Hand-over after the customer visit.

The customer builds special vehicles in a sheet-metal and machine shop and sells to operators of power stations and chemical works. He wants a wheeled industrial inspection robot. It drives rounds alone, stops at set points, reads gauges, measures temperatures and carries speech to the control room. Volume: 120 a year.

**Getting about**
- Doors are 900 mm clear, and it must pass them with its wheels in any position. Parking bays take 1,200 mm of length and 1,700 mm of height, cameras in any position.
- No more than 150 kg.
- At least 6 km/h. It climbs and parks on 12° ramps.
- Hoses up to 80 mm high pass between its wheels. All wheels stay down on floors 40 mm out of plane.
- It turns round in a 4.5 m wide hall without scrubbing the painted floor.
- It stops for people ahead. A dead robot can be pushed away.

**Seeing**
- A zoom and a thermal camera, 1 kg together, at least 1.25 m up. They turn endlessly, tilt 80° up and down, move at 45°/s or faster, and have under 0.2° of play.
- A 150 N push on the cameras must neither tip the robot nor break anything.
- His standard lidar (103 mm across, 1/4-20 thread, two pins 88 mm apart) needs 270° of free view.
- His two satellite antennas (155 mm across, 5/8-11 thread) stand at least 750 mm apart.

**Power and surroundings**
- 48 V, IP54, indoors and outdoors, three hours per charge.
- Existing docks press on two contacts 48 mm apart, 215 mm above the floor, at 58 V and 10 A.

**Shop and money**
- Works cost under €18,000, bought units included.
- Tooling for the whole product is capped at €20,000.
- One fitter services it on site, alone, with hand tools, and has nowhere to put large covers down.

**Design reasoning**

**What the ramp and the push demand**

I size the drive at the full 150 kg. A 12° ramp pulls back with 150 × 9.81 × sin 12° = 306 N. Rolling drag at 2% adds 29 N. On 350 mm tyres that is 335 × 0.175 = 59 N m at the wheels.

Tipping is worst when the robot is light, so there I take 120 kg and leave out the 10 kg of nose ballast. A 150 N push on a camera tilted upright, 1.53 m up, gives 230 N m. With the centre of mass an estimated 264 mm ahead of the rear axle, the weight resists with 120 × 9.81 × 0.264 = 311 N m on the level.

**Steer the front wheels instead of skidding**

Four fixed wheels would turn on the spot, but they drag sideways across the paint. At 150 kg and a friction of 0.8, that takes about 150 N m at the wheels, two and a half times the ramp's torque. I steer the front pair instead.

A 650 mm wheelbase with 28° on the inner wheel and 21° on the outer gives a radius of 1.46 m at the rear axle. The outer front tyre then sweeps 1.93 m, so a turn fits in 3.9 m.

**One motor, carried above the hoses**

Two hub motors would need two drives and two parking brakes. One motor with a differential axle needs one of each, which serves the cost aim.

The 1 kW motor gives 3.2 N m at 3,000 rpm. Two gear pairs, 95:17 and 76:17, make 25:1. That leaves 75 N m after losses, and 120 rpm or 7.9 km/h. A single module 1 pair would need a 425 mm gear, larger than the tyre. The gear train leans 45° up and forward, so the case's lowest point is its 73 mm radius round the axle, 102 mm above the floor.

The final pair carries 75/0.057 = 1,316 N. Its contact stress is 475 × √(1,316/(18 × 25.5) × 93/76) = 890 MPa, so the gears are hobbed from 16MnCr5 and case-hardened. At the 150 N m peak and with the differential's 65 N m of preload, a half shaft can see (150 + 65)/2 = 108 N m. At its 20 × 14 mm flats, taken as an ellipse, that is 16 × 108,000/(π × 20 × 14²) = 140 MPa, which suits 42CrMo4.

The 4 N m brake on the motor holds 100 N m at the wheels, against 54 N m on the ramp. The bought differential has clutches preloaded to 65 N m, so one gripping wheel still pulls 65/0.175 = 371 N.

**Four wheels on a twisted floor**

A beam axle pivoted in the middle would lift one wheel 20 mm on a floor 40 mm out of plane. The arches stand only 14 mm off the tyres. Their top is at 364 mm and the fender's chamfer starts at 368, so they can't grow.

Each front wheel therefore gets its own milled 6061 swing arm, with 10 mm of bump and 40 mm of droop. The rear axle stays solid on two trailing arms. The front springs give 81,500 × 5⁴/(8 × 41³ × 7.5) = 12.3 N/mm. Full droop uses about 24 of their 28 mm preload, so the hanging wheel still presses down. Threaded seats set the ride height.

**Turning the wheels at a standstill**

At 150 kg, nose ballast included, the front tyres carry 671 N. Dragged round their kingpins at a mean distance of 67 mm, they take at most 0.8 × 671 × 0.067 = 36 N m on the level. Nose down on the ramp they carry 150 × 9.81 × cos 12° − 615 = 824 N, which takes 44 N m. The upright 200 W servo with its 50:1 gearbox gives 30 N m rated and 60 peak. On its 70 mm arm the peak puts 860 N into a tie rod, and 1,250 N at full lock, where the lever shrinks to 48 mm; M8 rod ends rated at 10 kN carry that. The rods lie level with the swing arms' pivots, which limits toe change as the wheels move.

**Cameras at 1.4 m**

A fixed mast needs no lifting drive. It is a 110 × 100 mm extrusion with 3 mm walls. The 150 N push bends it at the foot with 172 N m; over a section modulus of about 39,000 mm³ that is 4 MPa. The screw joint matters more: one M8 takes up to 1.9 kN, on 20 mm of thread.

Each head axis has a NEMA 17 stepper and a 50-tooth worm wheel, good for 3 N m at 60°/s. Cameras 50 mm out of balance need 0.5 N m plus seal drag. The worm's 3.3° lead locks itself, so no brake is needed. Its bracket swings on a dowel to set 0.03 mm of play, or 0.09° at the 20 mm pitch radius.

A hand on a pod would overload the teeth, so a disc spring grips each wheel: 2 × 1,460 N × 0.015 m × 0.115 = 5 N m, and then it slips. An encoder ring on the clutch's hub keeps the position. Endless turning needs a slip ring, which sits in the hollow pan post.

The lidar stands ahead of the mast, which hides 48° of its view. The antennas stand on nose and tail, 850 mm apart.

**Sheet for the body, one formed lid**

The tub is S235, mostly 2 and 3 mm thick, laser-cut, bent and welded. The front frame is welded separately, so its pivot holes can be reamed in line from the open nose. Body skins are 2 mm 5052 sheet.

The deck has a hump and covers the radio aerials, so metal is out. An injection mould that size would break the tooling cap. Vacuum-formed 5 mm ABS needs one buck and slopes of 20° or more on the hump. The foam-filled tyres can't be stretched over a rim, so the rims are split, and spun on a mandrel.

**Current, leads and stopping**

The 48 V, 20 Ah battery slides in low between the axles. Computers, sensors and brake draw about 130 W through their converters, the head's steppers about 25 W, and driving and steering about 60 W. At 90% discharge that gives 860/215 = 4 hours.

Battery current passes a 40 A fuse and an isolator. The stop button and a switch on the brake's release lever work a safety relay, which cuts the drives. A radar behind the visor blocks forward driving only. Head leads rise inside the mast, with slack to draw the plug out.

**Building and opening it**

The nose ballast, 256 mm of 100 × 50 mm steel bar, is screwed to the front cross plate first. The rear axle is built on the bench and hung in the coated tub. Front arms, steering, battery and electronics follow, then body, mast, deck, head and wheels.

For service, one screw comes out and the deck is pulled off its twelve magnets. It slides up the mast with its antennas and rests on two props about 325 mm up, so nothing has to be put down. The battery comes out through a side hatch with four screws.

**Check against the brief**

Not yet in the model below: rear radar, drive with two inhibits. It can't be released without them.

- **Size:** met. Width is 700 mm straight and about 805 at full lock. Length is about 1,038 mm at lock. Height is 1,536 mm at the worst tilt.
- **Mass:** budgeted at 130 kg with the nose ballast. Adding up the pieces may bring it near 144. To be weighed.
- **Speed, climbing, hoses:** met, with 7.9 km/h, 75 N m against 59, and 102 mm. Parking on the ramp isn't shown yet. Only the rear wheels are braked: parked nose down on the ramp, with the nose ballast, they carry 615 N and need a friction of 306/615 = 0.50, so a wet, painted ramp is to be tested. If it slides there, parked or braking, the front wheels need brakes too.
- **Uneven floor:** met, with 50 mm between the front wheels.
- **Turning:** met for width, 3.9 m. It must steer on the move, as steering at a standstill rubs the front tyres on the paint. With the differential's 65 N m of preload, tight bends are to be tested for scrubbing.
- **Stopping for people:** to be tested when driving forward, missed when reversing. Behind, there are only two ultrasonic sensors. A second radar must look back and block reversing, except for creeping into the dock, which takes a drive with two inhibits. Still to be worked out are a window for it in the metal tail, and how its block is lifted at the dock without endangering someone who stands there.
- **Pushing when dead:** to be tested. A knob in the tail releases the brake, which leaves 29 N of rolling drag on the level. The push must also turn the motor through 25:1, and the dead servo resists steering; if that is too much for one person, both need a way to uncouple them.
- **Cameras:** met for height (1,403 mm), endless pan, 90° tilt each way and 60°/s. The worm teeth's play is 0.09°, but the end float of each worm's single ball bearing adds to it. At the 20 mm pitch radius 0.2° is 0.07 mm, so with more than 0.04 mm of float the worms need preloaded bearing pairs. The float is to be measured; mast sway is to be tested.
- **Push:** on the level it doesn't tip, with 230 N m against 311 even without the nose ballast, or 277 once it leans 4.4° on its springs. On a 12° ramp with the nose uphill it needs the ballast: with the centre of mass an estimated 368 mm up, the weight alone resists there with only 120 × 9.81 × (0.264 cos 12° − 0.368 sin 12°) = 214 N m. The 10 kg of ballast low in the nose add 10 × 9.81 × (0.755 cos 12° − 0.217 sin 12°) = 68 N m. Under the push, though, the tail sinks 10 mm and the nose rises 40 on the springs, which is 4.4° more; at 16.4° weight and ballast resist with 176 + 65 = 241 N m. That is too close to 230 for estimated centres of mass, so the push is to be tested on the ramp with the ballast in. If it tips, the ballast must grow, within the 150 kg. The mast is strong enough; the head is to be tested.
- **Lidar and antennas:** met, 312° and 850 mm.
- **Rounds, gauges, temperatures, speech:** to be tested. Cameras, lidar, satellite receiver, microphone and speaker are in the model, the software isn't. The thermal core must be ordered in a version that measures temperature.
- **48 V:** met. **IP54 and three hours:** to be tested.
- **Dock:** met. The contacts match, and on their 20 mm block the pads stand 23 mm off the tail panel, against 20 for the release knob 120 mm left of centre. On an 8 mm block the knob would stand 9 mm further out than the pads and could meet the docks first, which already stand.
- **Service:** met for electronics and battery. The welded body still needs floor space if it ever comes off. Would the customer take the robot into his own shop for that?
- **Cost and tooling:** not costed. Pieces and tools must be priced against €18,000 and €20,000 before release. The single drive, sheet body, formed deck and spun rims serve them.

One more weak spot stays open. Bump travel is only 10 mm, because a tyre at full lock then clears its arch by an estimated 2 mm. The tyres' size tolerance has yet to be set against that; if it takes up the gap, the steering must stop earlier, for which the 4.5 m hall leaves room. With one rear wheel in the air on a 12° ramp, the differential's clutches have to hold the robot against 306 N. Preloaded to 40 N m they would hold only 40/0.175 = 229 N, so they have 65 N m, which holds 371 N.

design.py (build123d, millimetres) builds the pieces and their assembly, and ends with product, the parts list, where each made piece names the folder of its shop programs. Its other words: bodies: what moves as one, the first standing still; joins: how the copies of a body hold; joints: a tree, each at 0 in the pose drawn; stops: copies that meet at the end of a range; loops: pins that close a linkage; couples: gears, screws, belts and cables; rolls: how it runs on the floor; springs: their two ends; cables: drawn only; order: each copy with the way it comes from, and how far; show: about six seconds of the product at work; along: threaded on before the wire is fixed; bends: pressed aside as the other moves; yearly: how many are made in a year; spec: the ratings, loads, sizes and flows of such a product; drives: what moves each axis; tools: tool points with their payload. Part 1 of 5:

FILE: design.py
"""Wheeled industrial inspection robot: front steering, rear differential axle, lidar, pan and tilt head on a mast."""

import collections
import functools
import math
import re

from build123d import *


# x runs from nose to tail, the robot's left side is -y. Turned pieces are lists of (diameter, height) or (diameter, height, chamfer).

# ---- Running gear
AXLE_X, AXLE_Z, WHEEL_Y = 325, 175, 300
ARCH_R, FRONT_WELL_R = 189, 202  # the steered tyre clears both at full lock and full bump
BUMP, DROOPS = 10, {"Front": 40, "Rear": 20}  # wheel travel; the soft front arms follow 50 of twist in the ground

# ---- Body
SKIN = 2  # aluminium sheet
EDGE_BREAK = 0.3  # on all cut edges of metal sheet, by tumbling or by brushing the flat blank; the solids leave it out
BODY_X, BODY_Y, NOSE_R, TAIL_R = 500, 318, 170, 110
FENDER_Z, FENDER_CHAMFER, BAND_Z, SKIRT_Z = 390, 22, 361, 170
FENDER_OPENING = [(-470, 100, 15), (-400, 100, 15), (-345, 222, 15), (160, 222, 15), (330, 115, 15), (440, 115, 15)]
BODY_SCREWS = [(x, side * y) for x, y in ((-410, 140), (-230, 236), (-20, 236), (372, 140)) for side in (-1, 1)]
WALL_PLAN = [(-498, 170, 130), (-320, 295, 440), (130, 295, 600), (485, 265, 70)]  # half plans: (x, y, corner radius)
WAIST_PLAN = [(-4, 293, 30), (30, 272, 100), (200, 253, 600), (462, 232, 60)]
WAIST_FROM = -150
WEDGE = [(-126, FENDER_Z), (-108, 415), (500, 522)]  # the side wall's lower edge over the black waist
VISOR_END, VISOR_SLANT, VISOR_HEIGHT = -348, 22, 20
DECK_Z, DECK_WALL, GASKET, DECK_REACH = 592, 5, 6, 560
DECK_LINE = [(-DECK_REACH, 445), (-150, 505, 5000), (210, DECK_Z, 70), (DECK_REACH, DECK_Z)]  # side view: (x, z, radius)
RIM_T, GASKET_INSET, WELD_GAP = 3, (1, 11), 0.2
RIM_OPENING = [(-485, 120, 70), (-310, 256, 400), (40, 254, 400), (385, 222, 50)]
DECK_CATCHES = [(x, side * y) for x, y in ((-420, 193), (-270, 259), (-90, 269), (90, 269), (280, 256), (440, 236)) for side in (-1, 1)]
TAPE_T, TAPE_GAP, GASKET_FREE = 3, 2, 8  # foam seals, squeezed by a quarter to a third
BODY_SEAL_PLAN = [(-488, 282, 130), (485, 282, 80)]
DECK_LIP, DECK_LIP_OUT = (290, 410), 14  # on the right edge, to lift it by
DECK_LOCK, DECK_LOCK_HOLE = (440, 110), 10  # one screw, in a hole that lets the deck centre itself on the mast
PROP_D, PROP_WALL, PROP_LENGTH, PROP_SOCKETS = 12, 2, 470, [(-20, y) for y in (-266, 266)]  # two props hold the deck 320 up
PROP_STOWED, PROP_CLIPS, CLIP_HEIGHT, PROP_CUP = [(-75, y) for y in (-245, 245)], (-120, 120), 10, (14, 26, 5)
HUMP_Z, HUMP_X, HUMP_HALF = 737, (5, 303), 91
HUMP_END_SLOPE, HUMP_SIDE_SLOPE = 28, 20
HUMP_SHOULDER_R = 36
HUMP_EDGE_R, HUMP_FOOT_R = 12, 6
RECESS_X, RECESS_Y, RECESS_Z, RECESS_WALL = (-472, -358), 70, 455.5, 3
RECESS_FLOOR, RECESS_LAP = 5, 11

# ---- Tub
PANEL, PLATE = 2, 3  # steel sheet
TUB_Z, TUB_INSET, TUB_Y = 150, 4, 308
COVER_Z = FENDER_Z - SKIN - TAPE_GAP  # top of the tub
UNDER_Z = COVER_Z - PANEL
BAY_X = 124  # battery bay
FRONT_WELL_Y, REAR_WELL_Y = 190, 236

# ---- Mast, lidar, antennas
MAST_X, MAST_SECTION, MAST_WALL = 234, (110, 100), 3
FLANGE_SIZE, FLANGE_R, FLANGE_T, FLANGE_Z = (150, 140), 5, 8, 1187
LIDAR_X, LIDAR_D, LIDAR_H = 67, 103, 81
LIDAR_Z = HUMP_Z - DECK_WALL - 0.5
LIDAR_RISER = 5  # keeps the bracket clear of the deck
ANTENNA_X, ANTENNA_D, STALK_D, STALK_H = (-418, 432), 155, 20, 118
FOOT_D, FOOT_H, FOOT_SCREW_R = 90, 10, 32
FOOT_SPIGOT, FOOT_HOLE = (24, 7), 24.6
FOOT_GASKET, FOOT_GAP = 1, 0.8  # free and squeezed

# ---- Head, heights from the flange
PAN, TILT = 42, 12
BASE_D, BASE_H, NECK_D, NECK_H = 130, 76, 118, 10
HOUSING, HOUSING_R, HEAD_H, TILT_Z = (130, 124), 8, 276, 216
POD_Y, POD_D, POD_FLATS, POD_X = 118, 92, 76, (-105, 115)
SHIELD_X, SHIELD_GAP, SHIELD_T, SHIELD_SCREWS = (-118, 122), 5, 1.5, 60

# ---- Wheels
TYRE_D, TYRE_W, TREAD_DEPTH, TREAD_PITCHES = 350, 100, 5, 36
BEAD_D, RIM_D, RIM_HALF, RIM_SHEET = 152.4, 178, 43, 2  # 6 inch rim
CAP_D, CAP_T = 112, 8
WHEEL_BOLT_R, CAP_SCREW_R, CAP_VENT_R, WHEEL_PILOT = 45, 45, 13, 56

# ---- Threads
PITCH = {3: 0.5, 4: 0.7, 5: 0.8, 6: 1, 8: 1.25, 10: 1.5, 12: 1.75}
CLEAR = {3: 3.4, 4: 4.5, 5: 5.5, 6: 6.6, 8: 9}
CLINCH = {3: (4.2, 6.3, 1.5), 4: (5.4, 7.9, 2), 5: (6.4, 8.7, 2), 6: (8.7, 11, 4)}  # self-clinching nuts: hole, body, height
UP, DOWN = (Align.CENTER, Align.CENTER, Align.MIN), (Align.CENTER, Align.CENTER, Align.MAX)


def rad(degrees):
    return math.radians(degrees)


def polar(r, degrees):
    return r * math.cos(rad(degrees)), r * math.sin(rad(degrees))


def outline(corners, plane=Plane.XY):
    """A polygon whose corners are (x, y) or (x, y, radius)."""
    with BuildSketch(plane) as sketch:
        Polygon(*[c[:2] for c in corners], align=None)
        for x, y, r in (c for c in corners if len(c) == 3):
            fillet(sketch.vertices().sort_by_distance((x, y, 0))[0], r)
    return sketch.sketch


def plan(half, inset=0, z=0):
    """A plan that is symmetric about the centre plane, from its corners on one side."""
    whole = outline([(c[0], -c[1], *c[2:]) for c in half] + half[::-1], Plane.XY.offset(z)).face()
    return Face(whole.outer_wire().offset_2d(-inset)) if inset else whole


def across(y=400):
    """The plane for a side view (x, z); extruding by 2 y runs through the whole robot."""
    return Plane.XZ.offset(-y)


def upright_skin(shape, face):
    """The faces of shape that stand on the outline of a plan."""
    edge = face.outer_wire()
    on = lambda p: edge.distance_to((p.X, p.Y, edge.center().Z)) < 1e-3
    return [f for f in shape.faces() if all(on(e @ t) for e in f.edges() for t in (0, 0.5))]


def sheet_behind(faces, thickness):
    """Sheet of one thickness behind a skin, its edges cut square."""
    return Solid.thicken(Shell(faces), -thickness)


def facing(point, way, x=None):
    """The place at a point whose z axis runs along way."""
    return Location(Plane(origin=point, x_dir=x, z_dir=way))


def ring_of(r, count, start=0):
    return [polar(r, start + 360 * k / count) for k in range(count)]


def four(x, y):
    return [(a, b) for a in (-x, x) for b in (-y, y)]


def section(profile):
    """(radius, height) round a turned piece's half section, with its chamfers."""
    points, corners = [], [Vector(p[0] / 2, p[1]) for p in profile]
    for k, p in enumerate(profile):
        here, ends = corners[k], (corners[k - 1], corners[(k + 1) % len(corners)])
        points += [here + (end - here).normalized() * p[2] for end in ends] if len(p) == 3 else [here]
    return [(round(p.X, 4), round(p.Y, 4)) for p in points]


def half_section(profile):
    return outline(section(profile), Plane.XZ)


def turned(profile):
    with BuildPart() as piece:
        revolve(half_section(profile), Axis.Z)
    return piece.part


def hole(d, depth, lead=0):
    """A hole down from each current place, with a lead-in chamfer or countersink."""
    Cylinder(d / 2, depth, align=DOWN, mode=Mode.SUBTRACT)
    if lead:
        Cone(d / 2, d / 2 + lead, lead, align=DOWN, mode=Mode.SUBTRACT)


def tapped(d, depth):
    """A blind thread with the tap drill's run-on."""
    hole(d, depth)
    hole(round(d - PITCH[d] + 1e-6, 1), depth + 3 * PITCH[d])


def reamed(d, depth):
    """A blind dowel hole with the drill's run-on."""
    hole(d, depth)
    hole(round(d - 0.2, 1), depth + 1.5)


def countersunk(d, depth):
    """For an ISO 10642 screw."""
    hole(CLEAR[d], depth, (2.24 * d - CLEAR[d]) / 2)


def bent_strip(line, thickness, radius, plane):
    """Section of sheet along a polyline that is its outside; the sheet lies to the line's left."""
    points = [Vector(p) for p in line]
    left = [Vector(0, 0, 1).cross((b - a).normalized()) for a, b in zip(points, points[1:])]
    outer, inner = [line[0]], [tuple(points[0] + left[0] * thickness)[:2]]
    for p, a, b in zip(points[1:], left, left[1:]):
        convex = a.cross(b).Z > 0
        outer.append((p.X, p.Y, radius + thickness * convex))
        inner.append((*tuple(p + (a + b) * (thickness / (1 + a.dot(b))))[:2], radius + thickness * (not convex)))
    return outline(outer + [line[-1], tuple(points[-1] + left[-1] * thickness)[:2]] + inner[::-1], plane)


def belt_round(*circles):
    """The outline of a band drawn round circles (x, radius) that lie in a row on the x axis."""
    with BuildSketch() as sketch:
        for (x0, r0), (x1, r1) in zip(circles, circles[1:]):
            lean = math.degrees(math.acos((r0 - r1) / (x1 - x0)))
            (a, b), (c, d) = polar(r0, lean), polar(r1, lean)
            with BuildLine():
                ThreePointArc((x0 + a, b), (x0 - r0, 0), (x0 + a, -b))
                Line((x0 + a, -b), (x1 + c, -d))
                ThreePointArc((x1 + c, -d), (x1 + r1, 0), (x1 + c, d))
                Line((x1 + c, d), (x0 + a, b))
            make_face()
    return sketch.sketch


BACKLASH = 0.08  # of the module, off each gear's tooth


def gear_outline(module, teeth):
    """20 degree involute teeth, one of them centred on +x."""
    pitch = module * teeth / 2
    base, root, tip = pitch * math.cos(rad(20)), pitch - 1.25 * module, pitch + module
    involute = lambda r: math.tan(a := math.acos(min(1, base / r))) - a
    half = lambda r: math.degrees((math.pi / 2 - BACKLASH) / teeth + involute(pitch) - involute(r))
    start = max(base, root + 0.3 * module)
    foot = min(half(start) + math.degrees(0.2 * module / root), 175 / teeth)
    edges = []
    for middle in (360 * k / teeth for k in range(teeth)):
        for side in (-1, 1):
            flank = [polar(r, middle + side * half(r)) for r in (start, (start + tip) / 2, tip)]
            edges += [Edge.make_line(polar(root, middle + side * foot), flank[0]), Edge.make_three_point_arc(*flank)]
        edges.append(Edge.make_three_point_arc(*(polar(tip, middle + k * half(tip)) for k in (-1, 0, 1))))
        edges.append(Edge.make_three_point_arc(*(polar(root, middle + a) for a in (foot, 180 / teeth, 360 / teeth - foot))))
    return Face(Wire(edges))


def keyway(d, width, depth, length):
    """Broached along z through a bore of diameter d, toward +x."""
    Box(d / 2 + depth, width, length, align=(Align.MIN, Align.CENTER, Align.MIN), mode=Mode.SUBTRACT)


def key_seat(d, z, width, length):
    """The plan of a round-ended seat on a shaft's +x side."""
    with BuildSketch(Plane((d / 2, 0, z), (0, 0, 1), (1, 0, 0))) as sketch:
        SlotOverall(length, width)
    return sketch.sketch


# ======== Standard parts
SCREW_HEADS = {  # diameter, height, key
    "ISO4762": {3: (5.5, 3, 2.5), 4: (7, 4, 3), 5: (8.5, 5, 4), 6: (10, 6, 5), 8: (13, 8, 6)},
    "ISO7380": {3: (5.7, 1.65, 2), 4: (7.6, 2.2, 2.5), 5: (9.5, 2.75, 3), 6: (10.5, 3.3, 4), 8: (14, 4.4, 5)},
    "ISO10642": {3: (6.72, 0, 2), 4: (8.96, 0, 2.5), 5: (11.2, 0, 3), 6: (13.44, 0, 4), 8: (17.92, 0, 5)},
    "ISO4026": {3: (3, 0, 1.5), 6: (6, 0, 3)},
}
BEARINGS = {626: (6, 19, 6), 6005: (25, 47, 12), 6006: (30, 55, 13), 6202: (15, 35, 11), 6204: (20, 47, 14), 6205: (25, 52, 15), 6804: (20, 32, 7)}  # all sealed, 2RS
SEATS = {size: outside - (0.02 if outside > 20 else 0.01) for size, (_, outside, _) in BEARINGS.items()}  # N7
SEATS.update({size: BEARINGS[size][1] + 0.01 for size in (6006, 6202, 6804)})  # H7: these are pressed on their shafts first, and slide into their seats
TIGHT, EASY = 0.01, 0.02  # on a shaft: k5 under a ring that turns with it, g6 under a ring or hub that is slid on
CIRCLIPS = {12: (11.5, 16, 1), 25: (23.9, 31, 1.2), 47: (49.5, 41, 1.75), 52: (55, 45, 2)}  # DIN 471 and 472: groove, free edge, thickness


def hexagon(flats, z=0):
    with BuildSketch(Plane.XY.offset(z)) as sketch:
        RegularPolygon(flats / 2, 6, major_radius=False)
    return sketch.sketch


def make_screw(standard, d, length):
    wide, high, key = SCREW_HEADS[standard][d]
    head = {"ISO4762": [(d, 0), (wide, 0), (wide, high, 0.1 * d)],
            "ISO7380": [(d, 0), (wide, 0), (wide, 0.15 * high), (0.9 * wide, 0.4 * high), (0.7 * wide, 0.72 * high), (0.48 * wide, high)],
            "ISO10642": [(d, (d - wide) / 2), (wide, 0)], "ISO4026": [(d, 0)]}[standard]
    with BuildPart() as screw:
        revolve(half_section([(0, -length), (d, -length, min(0.6, 0.12 * d)), *head, (0, high)]), Axis.Z)
        extrude(hexagon(key, high), -0.45 * d, mode=Mode.SUBTRACT)
    return screw.part


def make_shoulder_screw(length):
    """ISO 7379, 12 f9 with an M10 thread."""
    with BuildPart() as screw:
        revolve(half_section([(0, -length - 16), (10, -length - 16, 0.8), (10, -length), (11.96, -length), (11.96, 0), (18, 0), (18, 9, 0.8), (0, 9)]), Axis.Z)
        extrude(hexagon(6, 9), -5, mode=Mode.SUBTRACT)
    return screw.part


def make_nut(d, flats, height, collar=0):
    with BuildPart() as nut:
        extrude(hexagon(flats), height)
        if collar:
            Cylinder(0.45 * flats, height + collar, align=UP)
        Cylinder(d / 2, height + collar, align=UP, mode=Mode.SUBTRACT)
    return nut.part


def make_ring(bore, outside, height):
    return turned([(bore, 0), (outside, 0), (outside, height), (bore, height)])


def make_disc(d, height):
    return turned([(0, 0), (d, 0, 0.2), (d, height, 0.2), (0, height)])


def make_clinch_nut(d):
    shank, body, height = CLINCH[d]
    return turned([(d, -0.9), (shank, -0.9), (shank, 0), (body, 0), (body, height), (d, height)])


def make_bearing(size, ring):
    bore, outside, width = BEARINGS[size]
    race = bore + 0.32 * (outside - bore)
    balls = lambda d: [(d, 0.3 * width), (d + 3, width / 2), (d, 0.7 * width)] if size in (6006, 6804) else []  # the row that locates the outer ring
    if ring == "inner":
        return turned([(bore, 0, 0.3), (race, 0), *balls(race), (race, width), (bore, width, 0.3)])
    shield = outside - 0.3 * (outside - bore)
    return turned([(race + 0.1, 0.3), (shield, 0.3), (shield, 0), (outside, 0, 0.3), (outside, width, 0.3), (shield, width), (shield, width - 0.3), (race + 0.1, width - 0.3), *balls(race + 0.1)[::-1]])


def make_circlip(size):
    groove, edge, thickness = CIRCLIPS[size]
    with BuildPart() as clip:
        add(make_ring(min(groove, edge), max(groove, edge), thickness))
        Box(size, size / 6, thickness, align=(Align.MIN, Align.CENTER, Align.MIN), mode=Mode.SUBTRACT)
    return clip.part


def make_shaft_seal(shaft, outside, width):
    """DIN 3760 type A; its air side lies on z = 0."""
    r, room = shaft / 2, (outside - shaft) / 2
    reach = min(width, 1.2 * room)
    ring = [(0.93, 0), (1, 0.1), (1, 0.9), (0.93, 1), (0.76, 1), (0.72, 0.95), (0.72, 0.28)]
    lip = [(0.3, 0.28), (0.25, 0.42), (0.3, 0.56), (0.3, 0.76), (0.36, 0.8), (0.36, 0.88), (0.3, 0.95), (0.23, 0.95), (0, 0.72), (0.205, 0.28), (0.22, 0)]
    with BuildPart() as seal:
        with BuildSketch(Plane.XZ):
            with BuildLine():
                Polyline(*[(r + a * room, b * width) for a, b in ring], *[(r + a * reach, b * width) for a, b in lip], close=True)
            make_face()
            with Locations((r + 0.34 * reach, 0.66 * width)):
                Circle(0.07 * reach)  # garter spring
        revolve(axis=Axis.Z)
    return seal.part


def make_key(width, length):
    """DIN 6885 A; it lies along z with its underside on x = 0."""
    with BuildPart() as key:
        extrude(key_seat(0, 0, width, length), width)
    return key.part


BUSH_BORE, BUSH_SEAT, BUSH_FLANGE = 12, 14, 1


def make_bush():
    """Flanged composite bush 12 x 14 x 12; it is sold oversize for an H7 seat."""
    return turned([(BUSH_BORE, -11), (BUSH_SEAT, -11, 0.4), (BUSH_SEAT, 0), (20, 0), (20, BUSH_FLANGE), (BUSH_BORE, BUSH_FLANGE)])


def make_dowel(d, length):
    return turned([(0, 0), (d, 0, d / 10), (d, length, d / 10), (0, length)])


def make_standoff(length):
    """M3, male and female."""
    with BuildPart() as standoff:
        extrude(hexagon(5.5), length)
        Cylinder(1.5, 6, align=DOWN)
        with Locations((0, 0, length)):
            hole(3, 6)
    return standoff.part


GROMMET_HOLE = 25


def make_grommet(wall, ways):
    """ways: (x, y, diameter) for each cable."""
    with BuildPart() as grommet:
        revolve(half_section([(0, -wall - 2), (GROMMET_HOLE - 1, -wall - 2), (GROMMET_HOLE + 1.5, -wall), (GROMMET_HOLE, -wall), (GROMMET_HOLE, 0), (31, 0), (31, 2, 1), (0, 2)]), Axis.Z)
        for x, y, d in ways:
            with Locations((x, y, 2)):
                hole(d, wall + 4)
    return grommet.part


def make_tape(plan_of, width):
    """Foam tape round a plan, which plan_of gives grown by any amount."""
    with BuildPart() as tape:
        extrude(plan_of(TAPE_T), -width)
        extrude(plan_of(0), -width, mode=Mode.SUBTRACT)
    return tape.part


def make_flat_tape(inside):
    """Foam tape, 8 wide, laid round the face inside."""
    with BuildPart() as tape:
        extrude(Face(inside.outer_wire().offset_2d(8)), TAPE_T, dir=(0, 0, 1))
        extrude(inside, TAPE_T, dir=(0, 0, 1), mode=Mode.SUBTRACT)
    return tape.part


def make_isolator():
    """Rubber buffer 20 x 20 with an M6 stud and an M6 hole."""
    return turned([(0, -18), (6, -18, 0.6), (6, 0), (20, 0), (20, 20), (6, 20), (6, 14), (0, 14)])


ROD_END_BALL, ROD_END_WIDE, ROD_END_STUD = 15.88, 12, 42


def make_rod_end_body():
    """M8, ISO 12240-4; the bore runs along z, the stud along +x."""
    with BuildPart() as body:
        Cylinder(12, 9)
        fillet(body.edges().filter_by(GeomType.CIRCLE), 1.3)
        with Locations(facing((10, 0, 0), (1, 0, 0))):
            Cylinder(4, ROD_END_STUD - 10, align=UP)
        Sphere(ROD_END_BALL / 2 + 0.03, mode=Mode.SUBTRACT)
    return body.part


def make_rod_end_ball():
    with BuildPart() as ball:
        Sphere(ROD_END_BALL / 2)
        Box(20, 20, ROD_END_WIDE, mode=Mode.INTERSECT)
        Cylinder(4, ROD_END_WIDE, mode=Mode.SUBTRACT)
    return ball.part


# ======== Body
FENDER_PLAN = [(-BODY_X, BODY_Y, NOSE_R), (BODY_X, BODY_Y, TAIL_R)]
STRAIGHT_X = (NOSE_R - BODY_X, BODY_X - TAIL_R)


def fender_section(top=FENDER_Z, bottom=SKIRT_Z):
    half = [(BODY_Y, bottom), (BODY_Y, top - FENDER_CHAMFER, 2 * SKIN), (BODY_Y - FENDER_CHAMFER, top, 2 * SKIN)]
    return outline(half + [(-c[0], *c[1:]) for c in half[::-1]], Plane.YZ)


def arches(y, r=ARCH_R):
    with BuildSketch(across(y)) as sketch:
        with Locations((-AXLE_X, AXLE_Z), (AXLE_X, AXLE_Z)):
            Circle(r)
    return sketch.sketch


def make_fender():
    """Top, chamfers and both skirts in one bent sheet."""
    with BuildPart() as form:
        with BuildSketch():
            add(plan(FENDER_PLAN, SKIN))
            with Locations((sum(STRAIGHT_X) / 2, 0)):
                Rectangle(STRAIGHT_X[1] - STRAIGHT_X[0], 3 * BODY_Y)
        extrude(amount=2 * FENDER_Z)
        extrude(fender_section(), BODY_X, both=True, mode=Mode.INTERSECT)
        extrude(arches(400), 800, mode=Mode.SUBTRACT)
    skin = [f for f in form.faces() if f.normal_at().Z > 0.1 or abs(f.center().Y) > BODY_Y - 0.01]
    with BuildPart() as fender:
        add(sheet_behind(skin, SKIN))
        extrude(plan(FENDER_OPENING, z=FENDER_Z), SKIN, both=True, mode=Mode.SUBTRACT)
        for d, spots in ((CLEAR[6], BODY_SCREWS), (PROP_D + 0.6, PROP_SOCKETS)):
            with Locations(*[(x, y, FENDER_Z) for x, y in spots]):
                hole(d, SKIN)
        with BuildSketch(Plane(HATCH_PLACE)):
            RectangleRounded(HATCH[0] + 6, HATCH[1] + 6, HATCH_R + 3)  # round the battery hatch in the right skirt
        extrude(amount=BODY_Y - TUB_Y, mode=Mode.SUBTRACT)
    return fender.part


def band(end):
    """The fender tier's rim round the nose (-1) or tail (1)."""
    with BuildPart() as form:
        extrude(plan(FENDER_PLAN, z=BAND_Z), FENDER_Z - BAND_Z, dir=(0, 0, 1))
        extrude(fender_section(), BODY_X, both=True, mode=Mode.INTERSECT)
        split(bisect_by=Plane((STRAIGHT_X[end > 0], 0, 0), z_dir=(end, 0, 0)))
        extrude(arches(400), 800, mode=Mode.SUBTRACT)
    with BuildPart() as strip:
        add(sheet_behind(upright_skin(form.part, plan(FENDER_PLAN)), SKIN))
    return strip.part


def make_nose_band():
    return band(-1)


def make_tail_band():
    return band(1)


@functools.cache
def deck_side(depth):
    """Side view of all that lies more than depth under the deck's top."""
    side = outline(DECK_LINE + [(DECK_REACH, FENDER_Z - depth), (-DECK_REACH, FENDER_Z - depth)]).face()
    return Face(side.outer_wire().offset_2d(-depth)) if depth else side


def deck_height(x, depth=0):
    return max(p.Y for edge in deck_side(depth).edges() for p in edge.find_intersection_points(Edge.make_line((x, FENDER_Z + 1), (x, HUMP_Z))))


def under_deck(depth, y=400):
    with BuildSketch(across(y)) as sketch:
        add(deck_side(depth))
    return sketch.sketch


WALL_DEPTH = DECK_WALL + GASKET  # the side wall's top edge under the deck's top
SEAM = 0.4  # gap that the weld closes where a rolled strip meets itself


def visor_notch(inset=0):
    """Side view of the notch in the side wall's nose."""
    edge = lambda x: (x, deck_height(x, WALL_DEPTH) - VISOR_HEIGHT + inset)
    return outline([edge(-BODY_X), edge(VISOR_END - VISOR_SLANT), (VISOR_END + VISOR_SLANT, edge(VISOR_END)[1] + 2 * VISOR_HEIGHT), (-BODY_X, DECK_Z)], across())


def make_side_wall():
    """One rolled strip, welded at the tail; notched for the visor and over the waist."""
    with BuildPart() as form:
        extrude(plan(WALL_PLAN), DECK_Z, dir=(0, 0, 1))
        extrude(under_deck(WALL_DEPTH), 800, mode=Mode.INTERSECT)
        extrude(outline([*WEDGE, (BODY_X, FENDER_Z)], across()), 800, mode=Mode.SUBTRACT)
        extrude(visor_notch(), 800, mode=Mode.SUBTRACT)
        with Locations((BODY_X, 0)):
            Box(100, SEAM, DECK_Z, align=UP, mode=Mode.SUBTRACT)
    with BuildPart() as wall:
        add(sheet_behind(upright_skin(form.part, plan(WALL_PLAN)), SKIN))
    return wall.part


def make_visor():
    """Smoked strip, bonded flush into the notch with elastic glue; the deck rim backs it."""
    with BuildPart() as form:
        extrude(plan(WALL_PLAN), DECK_Z, dir=(0, 0, 1))
        extrude(under_deck(WALL_DEPTH), 800, mode=Mode.INTERSECT)
        extrude(visor_notch(0.1), 800, mode=Mode.INTERSECT)
    with BuildPart() as visor:
        add(sheet_behind(upright_skin(form.part, plan(WALL_PLAN)), SKIN))
    return visor.part


# Controls in the tail of the waist: (y, z, hole)
TAIL_X = WAIST_PLAN[-1][0]
STOP_AT, RESET_AT, ISOLATOR_AT, SOCKET_AT, MICROPHONE_AT = (0, 470, 22.3), (-45, 495, 22.3), (-75, 440, 22.3), (-135, 440, 20.3), (45, 420, 12.3)
FAN_AT, SPEAKER_AT, INLET_AT, FRAME_HOLES = (140, 480), (70, 480), (-105, 530), 25


def waist_openings():
    with BuildSketch(Plane.YZ.offset(TAIL_X)) as sketch:
        for y, z, d in (STOP_AT, RESET_AT, ISOLATOR_AT, SOCKET_AT, MICROPHONE_AT):
            with Locations((y, z)):
                Circle(d / 2)
        with Locations(FAN_AT, SPEAKER_AT), GridLocations(2 * FRAME_HOLES, 2 * FRAME_HOLES, 2, 2):
            Circle(CLEAR[4] / 2)
        with Locations(FAN_AT, SPEAKER_AT, INLET_AT), GridLocations(0, 7, 1, 6):
            SlotOverall(40, 4)
    return sketch.sketch


FILTER_T = 2


def make_vent_filter():
    with BuildPart() as frame:
        Box(60, 60, FILTER_T, align=DOWN)
        with Locations(*four(FRAME_HOLES, FRAME_HOLES)):
            hole(CLEAR[4], FILTER_T)
    return frame.part


def make_waist():
    """The black wall that shows under the side wall; its tail carries the controls."""
    waist = plan([(WAIST_FROM - 20, WAIST_PLAN[0][1]), *WAIST_PLAN])
    with BuildPart() as form:
        extrude(waist, DECK_Z, dir=(0, 0, 1))
        extrude(under_deck(WALL_DEPTH + RIM_T + WELD_GAP), 800, mode=Mode.INTERSECT)
        split(bisect_by=Plane((WAIST_FROM, 0, 0), z_dir=(1, 0, 0)))
    with BuildPart() as wall:
        add(sheet_behind(upright_skin(form.part, waist), SKIN))
        extrude(waist_openings(), -SKIN, mode=Mode.SUBTRACT)
    return wall.part


def deck_ring(depth, thickness, outer, inner):
    """A flat ring, open at the nose, rolled to the deck's sweep with its top at depth."""
    with BuildPart() as form:
        extrude(outer, DECK_Z, dir=(0, 0, 1))
        extrude(inner, DECK_Z, dir=(0, 0, 1), mode=Mode.SUBTRACT)
        extrude(under_deck(depth), 800, mode=Mode.INTERSECT)
        with Locations((-BODY_X, 0)):
            Box(100, SEAM, DECK_Z, align=UP, mode=Mode.SUBTRACT)
    with BuildPart() as ring:
        add(sheet_behind([f for f in form.faces() if f.normal_at().Z > 0.5], thickness))
    return ring.part


FOOT_SCREWS = ring_of(FOOT_SCREW_R, 3, 180)


def foot_holes(d, depth):
    """For the spigot and the three screws of an antenna's foot."""
    hole(FOOT_HOLE, depth)
    with Locations(*FOOT_SCREWS):
        hole(d, depth)


def make_deck_rim():
    sockets = [on_rim(*spot) for spot in PROP_SOCKETS]
    with BuildPart() as rim:
        add(deck_ring(WALL_DEPTH, RIM_T, plan(WALL_PLAN, SKIN + WELD_GAP), plan(RIM_OPENING)))
        with BuildSketch(Plane.XY.offset(DECK_Z - WALL_DEPTH)):
            with Locations((RIM_OPENING[-1][0], 0)):
                RectangleRounded(140, 72, 6)  # under the rear antenna's screws and lead
            with Locations(DECK_LOCK):
                Circle(CLINCH[6][0] / 2)
        extrude(amount=-RIM_T, mode=Mode.SUBTRACT)
        with Locations(*sockets):
            Cylinder(PROP_D / 2 + 0.7, 3 * RIM_T, mode=Mode.SUBTRACT)
    return rim.part


def make_deck_gasket():
    return deck_ring(WALL_DEPTH - GASKET_FREE, GASKET_FREE, *(plan(WALL_PLAN, inset) for inset in GASKET_INSET))


MAGNET, KEEPER_D = (20, 4), 24  # with its keeper, a magnet fills the gasket's height


def on_rim(x, y):
    rise = deck_height(x + 5, WALL_DEPTH) - deck_height(x - 5, WALL_DEPTH)
    return facing((x, y, deck_height(x, WALL_DEPTH)), (-rise, 0, 10))


def make_deck_pad():
    """Backs the deck under an antenna's foot, and carries its nuts."""
    with BuildPart() as pad:
        Cylinder(FOOT_SCREW_R + 9, PLATE, align=DOWN)
        foot_holes(CLINCH[5][0], PLATE)
    return pad.part


def make_foot_gasket():
    with BuildPart() as gasket:
        Cylinder(FOOT_D / 2 - 1, FOOT_GASKET, align=DOWN)
        foot_holes(CLEAR[5], FOOT_GASKET)
    return gasket.part


def make_deck_prop():
    """For service it is stood on the tub's cover, through its holes in rim and fender, and a cup of the deck is set on it."""
    return make_ring(PROP_D - 2 * PROP_WALL, PROP_D, PROP_LENGTH)


def make_prop_cup():
    return make_ring(*PROP_CUP)


def make_prop_clip():
    with BuildPart() as clip:
        with BuildSketch(Plane.YZ):
            Rectangle(16, 3.5, align=(Align.CENTER, Align.MIN))
            with Locations((0, CLIP_HEIGHT)):
                Circle(PROP_D / 2 + 1.3)
                Circle(PROP_D / 2, mode=Mode.SUBTRACT)
                Rectangle(PROP_D - 1, PROP_D, align=(Align.CENTER, Align.MIN), mode=Mode.SUBTRACT)
        extrude(amount=9, both=True)
    return clip.part


def recess_plan(grown, z, ahead=0):
    with BuildSketch(Plane.XY.offset(z)) as sketch:
        with Locations(((sum(RECESS_X) - ahead) / 2, 0)):
            RectangleRounded(RECESS_X[1] - RECESS_X[0] + 2 * grown + ahead, 2 * (RECESS_Y + grown), 4 + grown)
    return sketch.sketch


def make_nose_recess():
    """The tray under the front antenna is open at the front, where its floor runs out onto the deck and sheds the rain.
    Its flange is bonded under the deck all round, with polyurethane sealant that also fills the joint."""
    with BuildPart() as flange:
        extrude(recess_plan(RECESS_WALL + RECESS_LAP, FENDER_Z), DECK_Z - FENDER_Z)
        extrude(under_deck(DECK_WALL), 800, mode=Mode.INTERSECT)
        extrude(under_deck(DECK_WALL + RECESS_WALL), 800, mode=Mode.SUBTRACT)
    with BuildPart() as tray:
        extrude(recess_plan(RECESS_WALL, RECESS_Z - RECESS_FLOOR), 60)
        extrude(under_deck(0), 800, mode=Mode.INTERSECT)
        add(flange.part)
        extrude(recess_plan(0, RECESS_Z, RECESS_LAP), 60, mode=Mode.SUBTRACT)
        with Locations((ANTENNA_X[0], 0, RECESS_Z)):
            foot_holes(CLEAR[5], RECESS_FLOOR)
    return tray.part


def make_ground_plate():
    """The recess's floor, bedded in sealant; its front edge is flush with the deck."""
    with BuildPart() as plate:
        extrude(recess_plan(-0.5, RECESS_Z, RECESS_WALL + 0.5), SKIN)
        with Locations((ANTENNA_X[0], 0, RECESS_Z + SKIN)):
            foot_holes(CLEAR[5], SKIN)
    return plate.part


RADAR, RADAR_AT, RADAR_SCREWS = (70, 50, 15), (-468, 0, 424), [(x, -18) for x in (-41, 41)]  # it looks ahead through the visor
RADAR_PLACE = Pos(RADAR_AT) * Rot(0, 0, 90)
NOSE_BRACKET_X = (-460, -420)
NOSE_BRACKET_SCREWS = [(sum(NOSE_BRACKET_X) / 2, y) for y in (-78, 78)]


def make_nose_bracket():
    """A hat from the tub's cover up to the radar."""
    half = [(92, COVER_Z), (58, COVER_Z), (58, RADAR_AT[2] - PLATE)]
    with BuildPart() as bracket:
        extrude(bent_strip([(-y, z) for y, z in half] + half[::-1], PLATE, PLATE, Plane.YZ.offset(NOSE_BRACKET_X[0])), NOSE_BRACKET_X[1] - NOSE_BRACKET_X[0])
        with Locations(RADAR_PLACE), Locations(*RADAR_SCREWS):
            hole(CLINCH[4][0], PLATE)
        with Locations(*[(x, y, COVER_Z + PLATE) for x, y in NOSE_BRACKET_SCREWS]):
            hole(CLEAR[6], PLATE)
    return bracket.part


@functools.cache
def deck_form(depth):
    """The solid under the deck's top (depth 0) or under its inner face."""
    top, drop = HUMP_Z - depth, HUMP_Z - FENDER_Z - 50
    moved = lambda slope: depth * math.tan(rad(45 - slope / 2))
    run = lambda slope: drop * math.tan(rad(slope))
    x0, x1, y = HUMP_X[0] + moved(HUMP_END_SLOPE), HUMP_X[1] - moved(HUMP_END_SLOPE), HUMP_HALF - moved(HUMP_SIDE_SLOPE)
    r = HUMP_SHOULDER_R - depth
    with BuildPart() as hump:
        extrude(outline([(-y - run(HUMP_SIDE_SLOPE), top - drop), (y + run(HUMP_SIDE_SLOPE), top - drop), (y, top, r), (-y, top, r)], Plane.YZ), DECK_REACH, both=True)
        extrude(outline([(x0 - run(HUMP_END_SLOPE), top - drop), (x1 + run(HUMP_END_SLOPE), top - drop), (x1, top), (x1 - math.tan(rad(HUMP_END_SLOPE)), top + 1), (x0 + math.tan(rad(HUMP_END_SLOPE)), top + 1), (x0, top)], across()), 800, mode=Mode.INTERSECT)
        ends = [f for f in hump.faces() if abs(f.normal_at().X) > 0.5]
        fillet([e for f in ends for e in f.edges() if e.center().Z > top - drop + 1], HUMP_EDGE_R - depth)
    with BuildPart() as form:
        extrude(under_deck(depth, DECK_BLANK_Y), 2 * DECK_BLANK_Y)
        add(hump.part)
        foot = [e for e in form.edges() if abs(e.center().Y) < 220 and abs(e.center().X - 130) < 300 and e.length < 450 and abs((e @ 0.5).Z - deck_height((e @ 0.5).X, depth)) < 0.6 and abs((e @ 0).Y) < 220 and abs((e @ 1).Y) < 220]
        fillet(foot, HUMP_FOOT_R + depth)
    return form.part


DECK_BLANK_Y = 325
LIDAR_BOSS = (26, 14, 17)  # the cable outlet behind the lidar: wide, proud, high


def mast_plan(grown):
    with BuildSketch() as sketch:
        RectangleRounded(MAST_SECTION[0] + 2 * grown, MAST_SECTION[1] + 2 * grown, 2.5 + grown)
    return sketch.sketch


def lidar_plan(grown):
    wide, proud, _ = LIDAR_BOSS
    with BuildSketch() as sketch:
        Circle(LIDAR_D / 2 + grown)
        with Locations((LIDAR_D / 2, 0)):
            RectangleRounded(2 * (proud + grown), wide + 2 * grown, 4 + grown)
    return sketch.sketch


ROOF_GAP, COLLAR_FOOT, COLLAR_H, COLLAR_GRIP = 2, 7, 5, 0.5  # round mast and lidar; the collars that roof these gaps


def collar(plan_of):
    """A low rubber cone that sheds the rain. It is pushed down what it grips and then bonded to the deck, so each centres itself.
    It rises with the deck, and its sloping underside leads it back on."""
    ring = lambda *levels: [Pos(0, 0, z) * plan_of(grown) for grown, z in levels]
    with BuildPart() as cone:
        loft(ring((COLLAR_FOOT, 0), (1, COLLAR_H)), ruled=True)
        loft(ring((ROOF_GAP, 0), (-COLLAR_GRIP, COLLAR_H - 1), (-COLLAR_GRIP, COLLAR_H)), ruled=True, mode=Mode.SUBTRACT)
    return cone.part


def make_mast_collar():
    return collar(mast_plan)


def make_lidar_collar():
    return collar(lidar_plan)


def deck_openings():
    with BuildSketch() as sketch:
        add(Pos(MAST_X) * mast_plan(ROOF_GAP))
        add(Pos(LIDAR_X) * lidar_plan(ROOF_GAP))
        add(recess_plan(RECESS_WALL + 0.5, 0))
        with Locations(DECK_LOCK):
            Circle(DECK_LOCK_HOLE / 2)
        with Locations((ANTENNA_X[1], 0)):
            Circle(FOOT_HOLE / 2)
            with Locations(*FOOT_SCREWS):
                Circle(CLEAR[5] / 2)
    return sketch.sketch


def deck_plan():
    (x0, y0, _), (x1, y1, _) = WALL_PLAN[-2:]
    edge = lambda x, out: (x, y0 + (y1 - y0) * (x - x0) / (x1 - x0) + out, 15)
    lip = [edge(DECK_LIP[0], 0), edge(DECK_LIP[0] + DECK_LIP_OUT, DECK_LIP_OUT), edge(DECK_LIP[1] - DECK_LIP_OUT, DECK_LIP_OUT), edge(DECK_LIP[1], 0)]
    return outline([(x, -y, r) for x, y, r in WALL_PLAN] + (WALL_PLAN[:-1] + lip + WALL_PLAN[-1:])[::-1]).face()


def make_deck():
    with BuildPart() as deck:
        add(deck_form(0))
        add(deck_form(DECK_WALL), mode=Mode.SUBTRACT)
        extrude(deck_plan(), 2 * HUMP_Z, dir=(0, 0, 1), mode=Mode.INTERSECT)
        extrude(deck_openings(), 2 * HUMP_Z, mode=Mode.SUBTRACT)
    return deck.part


# ======== Tub
FRONT_RAIL_Y, REAR_RAIL_Y = 166, REAR_WELL_Y  # outer faces
ARM_PIVOT_Y, KINGPIN_Y, ARM_HALF = 30, 240, 48.5
CROSS_X, CROSS_T = ARM_HALF + BUSH_FLANGE + 0.1, 5  # the cross plates' inner faces, from the axle; gauge blocks space them in the welding jig
SERVO_X, SHELF_Z, SHELF_T, GUSSET_Y = -175, 211, 5, 43
SHELF_X = CROSS_X + CROSS_T - AXLE_X
BALLAST, BALLAST_Z, BALLAST_SCREWS = (100, 256, 50), 217, (-90, 90)  # flat bar ahead of the front cross plate, over the nuts of the arms' pins
TRAIL, TRAIL_DROP = 180, 40  # the trailing arms' pivot, ahead of and under the axle: the tyres' push then all but cancels the load that it shifts
TRAIL_Z, TRAIL_T, CHEEK_T = 200, 8, 6  # the arms' distance from the centre plane and thickness; the cheeks on both sides of each pivot
PIVOT_X, PIVOT_Z = AXLE_X - TRAIL, AXLE_Z - TRAIL_DROP
PIN_LENGTHS = {"Arm pin": 110, "Pivot pin": 50}  # shoulder screws in double shear, through holes that are reamed in line after welding
TOW_HOLE, TOW_INSET, MOTOR_WINDOW = 22, 28, 120
LUG_T, LUG_REACH, LUG_DROP = 5, 29, 29
EYE_WIDE, EYE_D, EYE_PLAY = 16, 22, 0.3  # a damper's eye is 27.2 across its corners, so the spring seats' 28.4 bore passes it
DAMPER_Z = UNDER_Z - LUG_DROP
DAMPER_LENGTH = DAMPER_Z - AXLE_Z
FRONT_DAMPER_Y, REAR_DAMPER_AT = FRONT_RAIL_Y + LUG_REACH, (AXLE_X + 55, TRAIL_Z - EYE_WIDE / 2 - EYE_PLAY)
PEDESTAL_X = (BAY_X + 10, REAR_DAMPER_AT[0] - LUG_REACH)
MAST_BOLTS = [(MAST_X + x, y) for x, y in four(70, 70)]
BATTERY, BATTERY_Y, BATTERY_Z, BATTERY_PLAY = (170, 440, 120), 35, 166, (1.5, 0.5)  # it lies to the right, against the motor's weight; play a side
BATTERY_MIDDLE = BATTERY_Z + BATTERY[2] / 2 + BATTERY_PLAY[1]
GUIDE_Y, GUIDE_T, GUIDE_LIP = (BATTERY_Y - BATTERY[1] / 2, TUB_Y - 10), 1.5, 18
HATCH, HATCH_R, HATCH_T, HATCH_SCREWS = (234, 148), 8, 4, four(108, 56)
HATCH_PLACE = facing((0, TUB_Y + TAPE_GAP, BATTERY_MIDDLE), (0, 1, 0), (-1, 0, 0))  # its inner face, on the tub's right side
BATTERY_WAY = (-72, 10)  # its leads rise here through cover and tray
ISOLATORS = [(x, y) for x in (-290, -70, 110) for y in (-207, 207)]
GROMMET_X = 385
GROMMETS = {  # places in the cover, and (x, y, diameter) of each cable that it grips
    "Battery": ([BATTERY_WAY], [(0, 3.5, 10), (0, -5.5, 4)]),
    "Power": ([(GROMMET_X, -95)], [(0, 3.5, 10), (0, -5.5, 6)]),
    "Charging": ([(GROMMET_X, -55)], [(4, -3, 4), (4, 3, 4), (-4, 3.5, 5), (-4, -3.5, 4)]),
    "Sensor": ([(GROMMET_X, 90)], [(0, -5, 4), (0, 5, 4)])}
IMU_AT, IMU_SCREWS = (390, 20), 28
IMU_NUTS = [(IMU_AT[0], IMU_AT[1] + y) for y in (-IMU_SCREWS, IMU_SCREWS)]
RANGER_AT, CONTACT_AT, CONTACT_SCREWS, PAD_Y = [(y, 300) for y in (-150, 150)], (0, 215), 55, 24
RELEASE_AT = (-120, 255)
TUB_TAIL_X = BODY_X - TUB_INSET


def tub_panel(end, well_y, well_r):
    """The tub's rolled nose (-1) or tail (1), cut away for the wheels."""
    tub = plan(FENDER_PLAN, TUB_INSET, TUB_Z)
    with BuildPart() as form:
        extrude(tub, UNDER_Z - TUB_Z, dir=(0, 0, 1))
        extrude(fender_section(UNDER_Z, 0), BODY_X, both=True, mode=Mode.INTERSECT)
        split(bisect_by=Plane((end * (BODY_X - TAIL_R), 0, 0), z_dir=(end, 0, 0)))
        extrude(arches(400, well_r), 400 - well_y, mode=Mode.SUBTRACT)
        extrude(arches(-well_y, well_r), 400 - well_y, mode=Mode.SUBTRACT)
    return sheet_behind(upright_skin(form.part, tub), PANEL)


def make_front_panel():
    with BuildPart() as panel:
        add(tub_panel(-1, FRONT_WELL_Y, FRONT_WELL_R))  # the wheel well is 47 deeper and 13 wider than the rear one for the steered tyre
    return panel.part


def make_rear_panel():
    on_tail = lambda y, z: facing((TUB_TAIL_X, y, z), (1, 0, 0))
    pair = lambda y: [(-y, CONTACT_AT[1]), (y, CONTACT_AT[1])]
    with BuildPart() as panel:
        add(tub_panel(1, REAR_WELL_Y + 1, ARCH_R))
        for d, spots in ((18.3, RANGER_AT), (12.3, [RELEASE_AT]), (24, pair(PAD_Y)), (CLINCH[5][0], pair(CONTACT_SCREWS))):
            with Locations(*[on_tail(*spot) for spot in spots]):
                hole(d, PANEL)
    return panel.part


def panel_x(y, corner):
    """How far out a panel's inner face lies at y."""
    return BODY_X - corner + math.sqrt((corner - TUB_INSET - PANEL) ** 2 - (y - BODY_Y + corner) ** 2)


def hatch_opening(grown=0):
    with BuildSketch() as sketch:
        RectangleRounded(BATTERY[0] + 10 + 2 * grown, BATTERY[2] + 5 + 2 * grown, 4 + grown)
    return sketch.sketch.face()


def make_battery_hatch():
    """Behind it lie the battery's plug and handle; its pad presses the battery against the stop."""
    with BuildPart() as hatch:
        with BuildSketch():
            RectangleRounded(*HATCH, HATCH_R)
        extrude(amount=HATCH_T)
        with Locations(*[(x, y, HATCH_T) for x, y in HATCH_SCREWS]):
            hole(CLEAR[6], HATCH_T)
    return hatch.part


def make_hatch_pad():
    with BuildPart() as pad:
        Box(120, 30, 12, align=DOWN)
    return pad.part


def make_battery_guide():
    """One along each edge of the battery, welded to a bulkhead; the origin lies on the battery's axis."""
    x, z = BATTERY[0] / 2 + BATTERY_PLAY[0], -BATTERY[2] / 2 - BATTERY_PLAY[1]
    with BuildPart() as guide:
        extrude(bent_strip([(BAY_X - PANEL, z + GUIDE_LIP), (x, z + GUIDE_LIP), (x, z), (x - GUIDE_LIP, z)], GUIDE_T, GUIDE_T, Plane.XZ), (GUIDE_Y[1] - GUIDE_Y[0]) / 2, both=True)
    return guide.part


def make_battery_stop():
    with BuildPart() as stop:
        Box(2 * (BAY_X - PANEL), 60, PLATE, align=DOWN)
    return stop.part


def make_battery_tub():
    """Floor and both sides from one blank; the sides lean in under the fender to meet the cover. All seams of the bay are welded tight."""
    half = [(TUB_Y, TUB_Z), (TUB_Y, UNDER_Z - FENDER_CHAMFER), (TUB_Y - FENDER_CHAMFER, UNDER_Z)]
    with BuildPart() as tub:
        extrude(bent_strip([(-y, z) for y, z in half[::-1]] + half, PANEL, PANEL, Plane.YZ), BAY_X, both=True)
        extrude(HATCH_PLACE * hatch_opening(), -TAPE_GAP - PANEL, mode=Mode.SUBTRACT)
        with Locations(HATCH_PLACE), Locations(*HATCH_SCREWS):
            hole(CLINCH[6][0], TAPE_GAP + PANEL)
    return tub.part


def make_bulkhead():
    y, corner = TUB_Y - PANEL - WELD_GAP, FENDER_CHAMFER + 1
    half = [(y, TUB_Z + PANEL, 2 * PANEL), (y, UNDER_Z - corner, 2 * PANEL), (y - corner, UNDER_Z)]
    with BuildPart() as bulkhead:
        extrude(outline(half + [(-c[0], *c[1:]) for c in half[::-1]], Plane.YZ), PANEL)
    return bulkhead.part

def make_front_rail():
    nose, top = -panel_x(FRONT_RAIL_Y, NOSE_R), AXLE_Z + 42
    way = [(-AXLE_X - 40, TUB_Z), (-AXLE_X - 40, top, 15), (-AXLE_X + 110, top, 15), (-AXLE_X + 110, TUB_Z)]
    with BuildPart() as rail:
        extrude(outline([(nose, UNDER_Z), (nose, TUB_Z), *way, (-BAY_X, TUB_Z), (-BAY_X, UNDER_Z)], Plane.XZ), PLATE)
        with Locations(facing((nose + TOW_INSET, 0, TUB_Z + TOW_INSET), (0, 1, 0))):
            hole(TOW_HOLE, PLATE)  # for a shackle, to tow or lash it
    return rail.part


def make_rear_rail():
    tail, top = panel_x(REAR_RAIL_Y, TAIL_R), AXLE_Z + 45
    way = [(AXLE_X - 42, TUB_Z), (AXLE_X - 42, top, 35), (AXLE_X + 42, top, 35), (AXLE_X + 42, TUB_Z)]
    over_pivot, motor = [(BAY_X, TUB_Z + 6), (PIVOT_X + 20, TUB_Z + 6), (PIVOT_X + 30, TUB_Z)], polar(MOTOR_X, GEAR_LINE)
    with BuildPart() as rail:
        extrude(outline([(BAY_X, UNDER_Z), *over_pivot, *way, (tail, TUB_Z), (tail, UNDER_Z)], Plane.XZ), PLATE)
        with Locations(facing((AXLE_X - motor[0], 0, AXLE_Z + motor[1]), (0, 1, 0))):
            hole(MOTOR_WINDOW, PLATE)  # with the wheel off, brake and motor come out here
        with Locations(facing((tail - TOW_INSET, 0, TUB_Z + TOW_INSET), (0, 1, 0))):
            hole(TOW_HOLE, PLATE)
    return rail.part


def make_pivot_cheek():
    low, rear, top = PIVOT_Z - 18, PIVOT_X + 20, PIVOT_Z + 105
    with BuildPart() as cheek:
        extrude(outline([(BAY_X, top), (BAY_X, low, 16), (rear, low, 16), (rear, PIVOT_Z + 40), (BAY_X + 12, top)], Plane.XZ), CHEEK_T / 2, both=True)
        with Locations(facing((PIVOT_X, CHEEK_T / 2, PIVOT_Z), (0, 1, 0))):
            hole(BUSH_BORE, CHEEK_T)
    return cheek.part


def make_cross_plate():
    """Carries the swing arms' pins between the front rails."""
    y = FRONT_RAIL_Y - PLATE
    half = [(ARM_PIVOT_Y + 25, AXLE_Z - 20, 10), (y, AXLE_Z + 55), (y, UNDER_Z)]
    with BuildPart() as plate:
        extrude(outline(half + [(-c[0], *c[1:]) for c in half[::-1]], Plane.YZ), CROSS_T)
        extrude(outline([(-130, 252, 20), (130, 252, 20), (130, 354, 20), (-130, 354, 20)], Plane.YZ), CROSS_T, mode=Mode.SUBTRACT)
        with Locations(*[facing((CROSS_T, side * ARM_PIVOT_Y, AXLE_Z), (1, 0, 0)) for side in (-1, 1)]):
            hole(BUSH_BORE, CROSS_T)
        with Locations(*[facing((CROSS_T, y, BALLAST_Z), (1, 0, 0)) for y in BALLAST_SCREWS]):
            hole(CLEAR[8], CROSS_T)  # for the nose ballast; in the rear plate they let the key through
    return plate.part


def make_nose_ballast():
    """10 kg, so that a push on the cameras doesn't tip the robot on a ramp."""
    with BuildPart() as ballast:
        Box(*BALLAST)
        with Locations(*[facing((BALLAST[0] / 2, y, 0), (1, 0, 0)) for y in BALLAST_SCREWS]):
            tapped(8, 14)
    return ballast.part


SERVO_PILOT, SERVO_SCREWS, SERVO_SIZE, SERVO_CORNER = 40, ring_of(26, 4, 45), 60, 6


def servo_plan(grown, z=0):
    with BuildSketch(Plane.XY.offset(z)) as sketch:
        RectangleRounded(SERVO_SIZE + 2 * grown, SERVO_SIZE + 2 * grown, SERVO_CORNER + grown)
    return sketch.sketch


def make_servo_shelf():
    with BuildPart() as shelf:
        extrude(outline([(x - SERVO_X, y) for x, y in ((SHELF_X, -52), (-BAY_X, -52), (-BAY_X, 52), (SHELF_X, 52))]), -SHELF_T)
        hole(SERVO_PILOT + 0.3, SHELF_T)
        with Locations(*SERVO_SCREWS):
            hole(CLEAR[5], SHELF_T)
    return shelf.part


def make_gusset():
    """Leads a kerb's blow from the cross plate into bulkhead and cover."""
    low = SHELF_Z + SHELF_T
    with BuildPart() as gusset:
        extrude(outline([(SHELF_X, low), (-BAY_X, low), (-BAY_X, UNDER_Z), (-BAY_X - 50, UNDER_Z), (SHELF_X, low + 30)], Plane.XZ), PLATE)
    return gusset.part


def make_damper_lug():
    with BuildPart() as lug:
        extrude(outline([(-LUG_REACH, -13), (13, -13, 12), (13, LUG_DROP), (-LUG_REACH, LUG_DROP)]), LUG_T)
        with Locations((0, 0, LUG_T)):
            hole(8.4, LUG_T)
    return lug.part


def make_mast_pedestal():
    (x0, x1), low = PEDESTAL_X, DAMPER_Z - 14
    with BuildPart() as pedestal:
        extrude(bent_strip([(x1, low), (x1, UNDER_Z), (x0, UNDER_Z), (x0, low)], PLATE, PLATE, Plane.XZ), REAR_RAIL_Y - PLATE, both=True)
        with Locations(*[(x, y, UNDER_Z) for x, y in MAST_BOLTS]):
            hole(CLEAR[8], PLATE)
    return pedestal.part


def make_tub_cover():
    with BuildPart() as cover:
        extrude(plan(FENDER_PLAN, TUB_INSET + 1, UNDER_Z), PANEL, dir=(0, 0, 1))
        Box(2 * BODY_X, 2 * (BODY_Y - FENDER_CHAMFER - 6), 2 * FENDER_Z, mode=Mode.INTERSECT)
        extrude(Pos(SERVO_X) * servo_plan(TAPE_GAP, UNDER_Z), PANEL, mode=Mode.SUBTRACT)
        for d, spots in ((CLINCH[6][0], BODY_SCREWS + NOSE_BRACKET_SCREWS + ISOLATORS), (CLEAR[8], MAST_BOLTS), (GROMMET_HOLE, [spot for spots, _ in GROMMETS.values() for spot in spots]), (CLINCH[4][0], IMU_NUTS)):
            with Locations(*[(x, y, COVER_Z) for x, y in spots]):
                hole(d, PANEL)
    return cover.part


# ======== Front axle and steering
ARM_LENGTH, ARM_T, ARM_DAMPER = KINGPIN_Y - ARM_PIVOT_Y, 30, FRONT_DAMPER_Y - ARM_PIVOT_Y
STEER = 28  # of the steering arm; it turns the inner wheel 28 and the outer one 21
SLOT_EASE = 0.05  # the damper's slot is so much wider than the eye's sleeve, whose length is held to 0.02; the bolt draws it shut
LOCKS = (-29.5, 22.5)  # where the right knuckle meets the ears of its swing arm
KNUCKLE_BALL, KNUCKLE_LEVER_T, STEERING_BALL, LEVER_T = (80, 15), 16, (70, 20), 12
LEVER_Z = ROD_END_WIDE / 2  # the knuckle levers' undersides over the axle: the balls lie level with the arms' pivots, so the toe holds
BALL_SPACER = (8.2, 11, 3)  # under the steering arm, where the rod ends tilt 10 degrees at full droop
STEERING_Z = AXLE_Z + LEVER_Z + BALL_SPACER[2]
FORK = ARM_T / 2 + BUSH_FLANGE + 0.1
FORK_H, WEB = 30, (15.5, 27)
PIN_D = BUSH_BORE - 0.05


def make_swing_arm():
    """It swings about x and carries the kingpin at its +y end, between two ears that end the steering lock."""
    half = [(ARM_HALF, -15, 3), (ARM_HALF, 25, 10), (20, 120, 30), (20, ARM_LENGTH - 20, 20)]
    on_web = lambda x, lock: tuple(Vector(x, WEB[0]).rotate(Axis.Z, lock) + Vector(0, ARM_LENGTH))[:2]
    ears = [(*on_web(21, LOCKS[0]), 2), on_web(8, LOCKS[0]), (0, ARM_LENGTH + 15, 12), on_web(-8, LOCKS[1]), (*on_web(-21, LOCKS[1]), 2)]
    with BuildPart() as arm:
        extrude(outline(half + ears + [(-c[0], *c[1:]) for c in half[::-1]]), ARM_T / 2, both=True)
        extrude(outline([(-33, 20, 9), (33, 20, 9), (0, 136, 9)]), ARM_T, both=True, mode=Mode.SUBTRACT)
        with BuildSketch(), Locations((0, ARM_DAMPER)):
            RectangleRounded(EYE_WIDE + 2 * EYE_PLAY + SLOT_EASE, 34, 4.5)
        extrude(amount=ARM_T, both=True, mode=Mode.SUBTRACT)
        with Locations(facing((ARM_HALF, 0, 0), (1, 0, 0)), facing((-ARM_HALF, 0, 0), (-1, 0, 0))):
            hole(BUSH_SEAT, ARM_HALF, 0.5)
        with Locations(facing((0, ARM_LENGTH, ARM_T / 2), (0, 0, 1)), facing((0, ARM_LENGTH, -ARM_T / 2), (0, 0, -1))):
            hole(BUSH_SEAT, ARM_T / 2, 0.5)
        with Locations(facing((20, ARM_DAMPER, 0), (1, 0, 0))):
            hole(8.2, 40)
    return arm.part


def make_knuckle():
    """The kingpin runs along z and the stub axle along +y."""
    x, y = KNUCKLE_BALL
    with BuildPart() as knuckle:
        extrude(outline([(-22, WEB[1], 2), (-22, WEB[0] - 11, 9), (-14, -14, 12), (14, -14, 12), (22, WEB[0] - 11, 9), (22, WEB[1])]), FORK_H, both=True)
        root = [(20, WEB[1]), (20, WEB[0] - 8), (22, WEB[0] - 8), (22, WEB[0], 6.5)]
        lever = root + [(36, WEB[0], 9), (x - 4, -y - 14, 11), (x + 16, -y - 5, 11), (x + 6, -y + 14, 11), (46, WEB[1], 20)]
        extrude(outline(lever, Plane.XY.offset(LEVER_Z)), KNUCKLE_LEVER_T, dir=(0, 0, 1))
        with Locations((0, WEB[0], 0)):
            Box(60, 40, 2 * FORK, align=(Align.CENTER, Align.MAX, Align.CENTER), mode=Mode.SUBTRACT)
        with Locations((0, 0, FORK_H)):
            hole(BUSH_BORE, 2 * FORK_H, 0.5)
        with Locations((x, -y, LEVER_Z + KNUCKLE_LEVER_T)):
            hole(8, KNUCKLE_LEVER_T)
        with Locations(facing((0, WEB[0], 0), (0, -1, 0))):
            hole(STUB_HEAD[0] + 0.5, STUB_HEAD[1])
            hole(20, WEB[1] - WEB[0])
    return knuckle.part


def make_left_knuckle():
    right = make_knuckle()
    with BuildPart() as knuckle:
        mirror(right, Plane.XY)
    return knuckle.part


KINGPIN_CLIP = -2 * FORK_H - 1.2
KINGPIN = [(0, KINGPIN_CLIP - 3), (PIN_D, KINGPIN_CLIP - 3, 0.8), (PIN_D, KINGPIN_CLIP), (11.5, KINGPIN_CLIP), (11.5, KINGPIN_CLIP + 1.1), (PIN_D, KINGPIN_CLIP + 1.1), (PIN_D, -13), (BUSH_BORE + 0.04, -12), (BUSH_BORE + 0.04, 0), (17, 0), (17, 3, 0.5), (0, 3)]
# Heights from the kingpin outward
STUB_HEAD, HUB_FACE = (27, 2.5), WHEEL_Y - KINGPIN_Y - RIM_SHEET
HUB_BEARINGS = 32
STUB_NUT = HUB_BEARINGS + 2 * BEARINGS[6204][2]
STUB_AXLE = [(0, WEB[0]), (STUB_HEAD[0], WEB[0], 0.3), (STUB_HEAD[0], WEB[0] + STUB_HEAD[1]), (20.05, WEB[0] + STUB_HEAD[1]), (20.05, WEB[1]), (20 - EASY, WEB[1] + 1), (20 - EASY, STUB_NUT - 2.5),
             (18.4, STUB_NUT - 2.5), (18.4, STUB_NUT - 0.5), (20, STUB_NUT - 0.5), (20, STUB_NUT + 6.5, 0.8), (0, STUB_NUT + 6.5)]
